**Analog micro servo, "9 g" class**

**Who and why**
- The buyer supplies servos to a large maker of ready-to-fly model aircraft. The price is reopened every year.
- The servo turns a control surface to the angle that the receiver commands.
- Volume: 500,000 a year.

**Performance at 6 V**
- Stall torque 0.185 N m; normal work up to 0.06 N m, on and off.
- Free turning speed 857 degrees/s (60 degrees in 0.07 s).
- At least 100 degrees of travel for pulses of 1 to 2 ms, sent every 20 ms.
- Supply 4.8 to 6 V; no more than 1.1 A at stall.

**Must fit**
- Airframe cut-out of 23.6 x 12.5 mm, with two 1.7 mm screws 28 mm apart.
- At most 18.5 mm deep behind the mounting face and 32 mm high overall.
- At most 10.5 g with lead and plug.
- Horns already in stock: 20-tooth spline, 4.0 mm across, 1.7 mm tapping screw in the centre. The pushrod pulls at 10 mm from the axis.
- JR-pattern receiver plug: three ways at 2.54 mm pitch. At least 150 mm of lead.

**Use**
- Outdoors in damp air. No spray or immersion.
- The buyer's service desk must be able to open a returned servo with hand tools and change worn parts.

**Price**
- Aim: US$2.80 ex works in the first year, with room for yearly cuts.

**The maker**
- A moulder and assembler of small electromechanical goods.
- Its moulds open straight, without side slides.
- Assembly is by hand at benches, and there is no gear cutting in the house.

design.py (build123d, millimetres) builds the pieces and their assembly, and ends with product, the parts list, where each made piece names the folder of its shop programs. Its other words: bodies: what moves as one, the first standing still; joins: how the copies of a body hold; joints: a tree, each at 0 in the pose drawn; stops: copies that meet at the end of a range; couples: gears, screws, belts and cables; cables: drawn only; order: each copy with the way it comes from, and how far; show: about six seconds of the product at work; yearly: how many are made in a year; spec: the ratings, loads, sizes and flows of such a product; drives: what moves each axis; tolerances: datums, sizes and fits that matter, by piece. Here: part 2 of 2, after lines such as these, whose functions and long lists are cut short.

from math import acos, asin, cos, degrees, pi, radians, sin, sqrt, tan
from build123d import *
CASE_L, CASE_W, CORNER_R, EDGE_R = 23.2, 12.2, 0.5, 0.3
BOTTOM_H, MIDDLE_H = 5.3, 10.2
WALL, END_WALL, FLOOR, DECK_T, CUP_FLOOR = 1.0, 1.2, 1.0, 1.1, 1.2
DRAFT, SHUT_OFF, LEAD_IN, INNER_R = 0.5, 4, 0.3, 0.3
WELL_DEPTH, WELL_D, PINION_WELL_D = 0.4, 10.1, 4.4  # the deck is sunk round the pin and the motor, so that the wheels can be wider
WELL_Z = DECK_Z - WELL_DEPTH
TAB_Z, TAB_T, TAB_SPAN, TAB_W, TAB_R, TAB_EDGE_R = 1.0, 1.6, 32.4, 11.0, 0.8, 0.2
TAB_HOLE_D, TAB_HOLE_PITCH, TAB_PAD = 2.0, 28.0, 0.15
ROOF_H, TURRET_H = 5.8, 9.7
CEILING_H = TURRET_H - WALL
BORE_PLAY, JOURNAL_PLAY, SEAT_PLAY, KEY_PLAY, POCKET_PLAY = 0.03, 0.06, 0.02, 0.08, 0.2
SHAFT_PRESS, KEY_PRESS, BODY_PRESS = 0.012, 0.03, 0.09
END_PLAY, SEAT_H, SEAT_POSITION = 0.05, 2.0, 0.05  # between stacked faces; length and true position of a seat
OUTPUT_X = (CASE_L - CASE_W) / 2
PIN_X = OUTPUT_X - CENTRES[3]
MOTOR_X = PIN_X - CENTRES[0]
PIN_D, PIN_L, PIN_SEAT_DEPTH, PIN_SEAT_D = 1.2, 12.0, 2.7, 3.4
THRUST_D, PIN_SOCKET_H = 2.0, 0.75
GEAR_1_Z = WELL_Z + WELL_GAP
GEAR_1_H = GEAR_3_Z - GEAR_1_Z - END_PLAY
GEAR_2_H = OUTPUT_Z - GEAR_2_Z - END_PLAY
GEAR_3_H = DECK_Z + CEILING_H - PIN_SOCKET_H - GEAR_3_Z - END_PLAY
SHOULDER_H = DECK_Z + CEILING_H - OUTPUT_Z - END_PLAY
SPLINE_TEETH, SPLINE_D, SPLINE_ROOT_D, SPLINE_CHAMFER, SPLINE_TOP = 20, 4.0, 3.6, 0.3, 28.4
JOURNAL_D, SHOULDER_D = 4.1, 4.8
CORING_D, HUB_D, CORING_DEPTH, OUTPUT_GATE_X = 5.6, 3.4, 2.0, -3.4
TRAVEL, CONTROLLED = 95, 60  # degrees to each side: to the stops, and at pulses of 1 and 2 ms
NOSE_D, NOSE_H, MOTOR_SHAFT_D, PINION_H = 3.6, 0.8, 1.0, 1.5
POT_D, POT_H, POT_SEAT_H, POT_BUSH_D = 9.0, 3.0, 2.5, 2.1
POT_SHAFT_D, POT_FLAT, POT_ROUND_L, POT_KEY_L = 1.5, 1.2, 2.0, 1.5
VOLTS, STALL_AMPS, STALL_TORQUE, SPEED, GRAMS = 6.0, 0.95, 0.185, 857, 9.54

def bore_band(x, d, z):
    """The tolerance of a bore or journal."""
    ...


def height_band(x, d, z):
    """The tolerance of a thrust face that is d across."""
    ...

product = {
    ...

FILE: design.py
    "show": [
        {"move": {"output": CONTROLLED}, "seconds": 1},
        {"move": {"output": -CONTROLLED}, "seconds": 1.5},
        {"move": {"output": TRAVEL - 5}, "seconds": 1.5},
        {"move": {"output": 5 - TRAVEL}, "seconds": 1.5},
        {"move": {"output": 0}, "seconds": 1},
    ],
    # The seats set the gears' centres, and the bores and stacked heights their play: the moulds' pins and inserts are fitted to these bands.
    "tolerances": {
        "Middle case": {"datums": [[PIN_X, CASE_W / 2 - WALL / 2, MIDDLE_H], [PIN_X, 0, MIDDLE_H - 2]],
                        "features": [{"at": [OUTPUT_X, 0, MIDDLE_H - SEAT_H], "d": POT_D - BODY_PRESS, "position": SEAT_POSITION},
                                     {"at": [MOTOR_X, 0, MIDDLE_H - WELL_DEPTH - DECK_T / 2], "d": NOSE_D + SEAT_PLAY, "position": SEAT_POSITION},
                                     height_band(PIN_X, THRUST_D, GEAR_1_Z - END_PLAY - BOTTOM_H),
                                     height_band(OUTPUT_X, POT_D / 2, WELL_Z - POT_H - BOTTOM_H)]},
        "Top cover": {"datums": [[PIN_X, CASE_W / 2 - WALL / 2, 0], [PIN_X, 0, CEILING_H]],
                      "features": [{**bore_band(OUTPUT_X, JOURNAL_D + JOURNAL_PLAY, TURRET_H - WALL / 2), "position": SEAT_POSITION},
                                   bore_band(PIN_X, PIN_D + SEAT_PLAY, CEILING_H),
                                   height_band(PIN_X, THRUST_D, CEILING_H - PIN_SOCKET_H), height_band(OUTPUT_X, SHOULDER_D, CEILING_H)]},
        **{name: {"datums": [[0, THRUST_D / 2, 0], [0, 0, height / 2]],
                  "features": [bore_band(0, shaft_d + BORE_PLAY, height / 2), height_band(0, shaft_d + 2 * LEAD_IN, height)]}
           for name, shaft_d, height in (("First gear", PIN_D, GEAR_1_H), ("Second gear", POT_SHAFT_D, GEAR_2_H), ("Third gear", PIN_D, GEAR_3_H))},
        "Output gear": {"datums": [[0, HUB_D / 2 - LEAD_IN, 0], [0, 0, POT_ROUND_L / 2]],
                        "features": [bore_band(0, JOURNAL_D, SHOULDER_H + WALL / 2), bore_band(0, POT_SHAFT_D, POT_ROUND_L / 2),
                                     height_band(0, SHOULDER_D, SHOULDER_H)]},
    },
    "spec": {"grams": GRAMS, "volts": VOLTS, "size": [TAB_SPAN, None, SPLINE_TOP], "mates": [["Top cover-1", f"holes {TAB_HOLE_PITCH:g}"]],
             "loads": [{"joint": "output", "newton_metres": STALL_TORQUE}]},
}
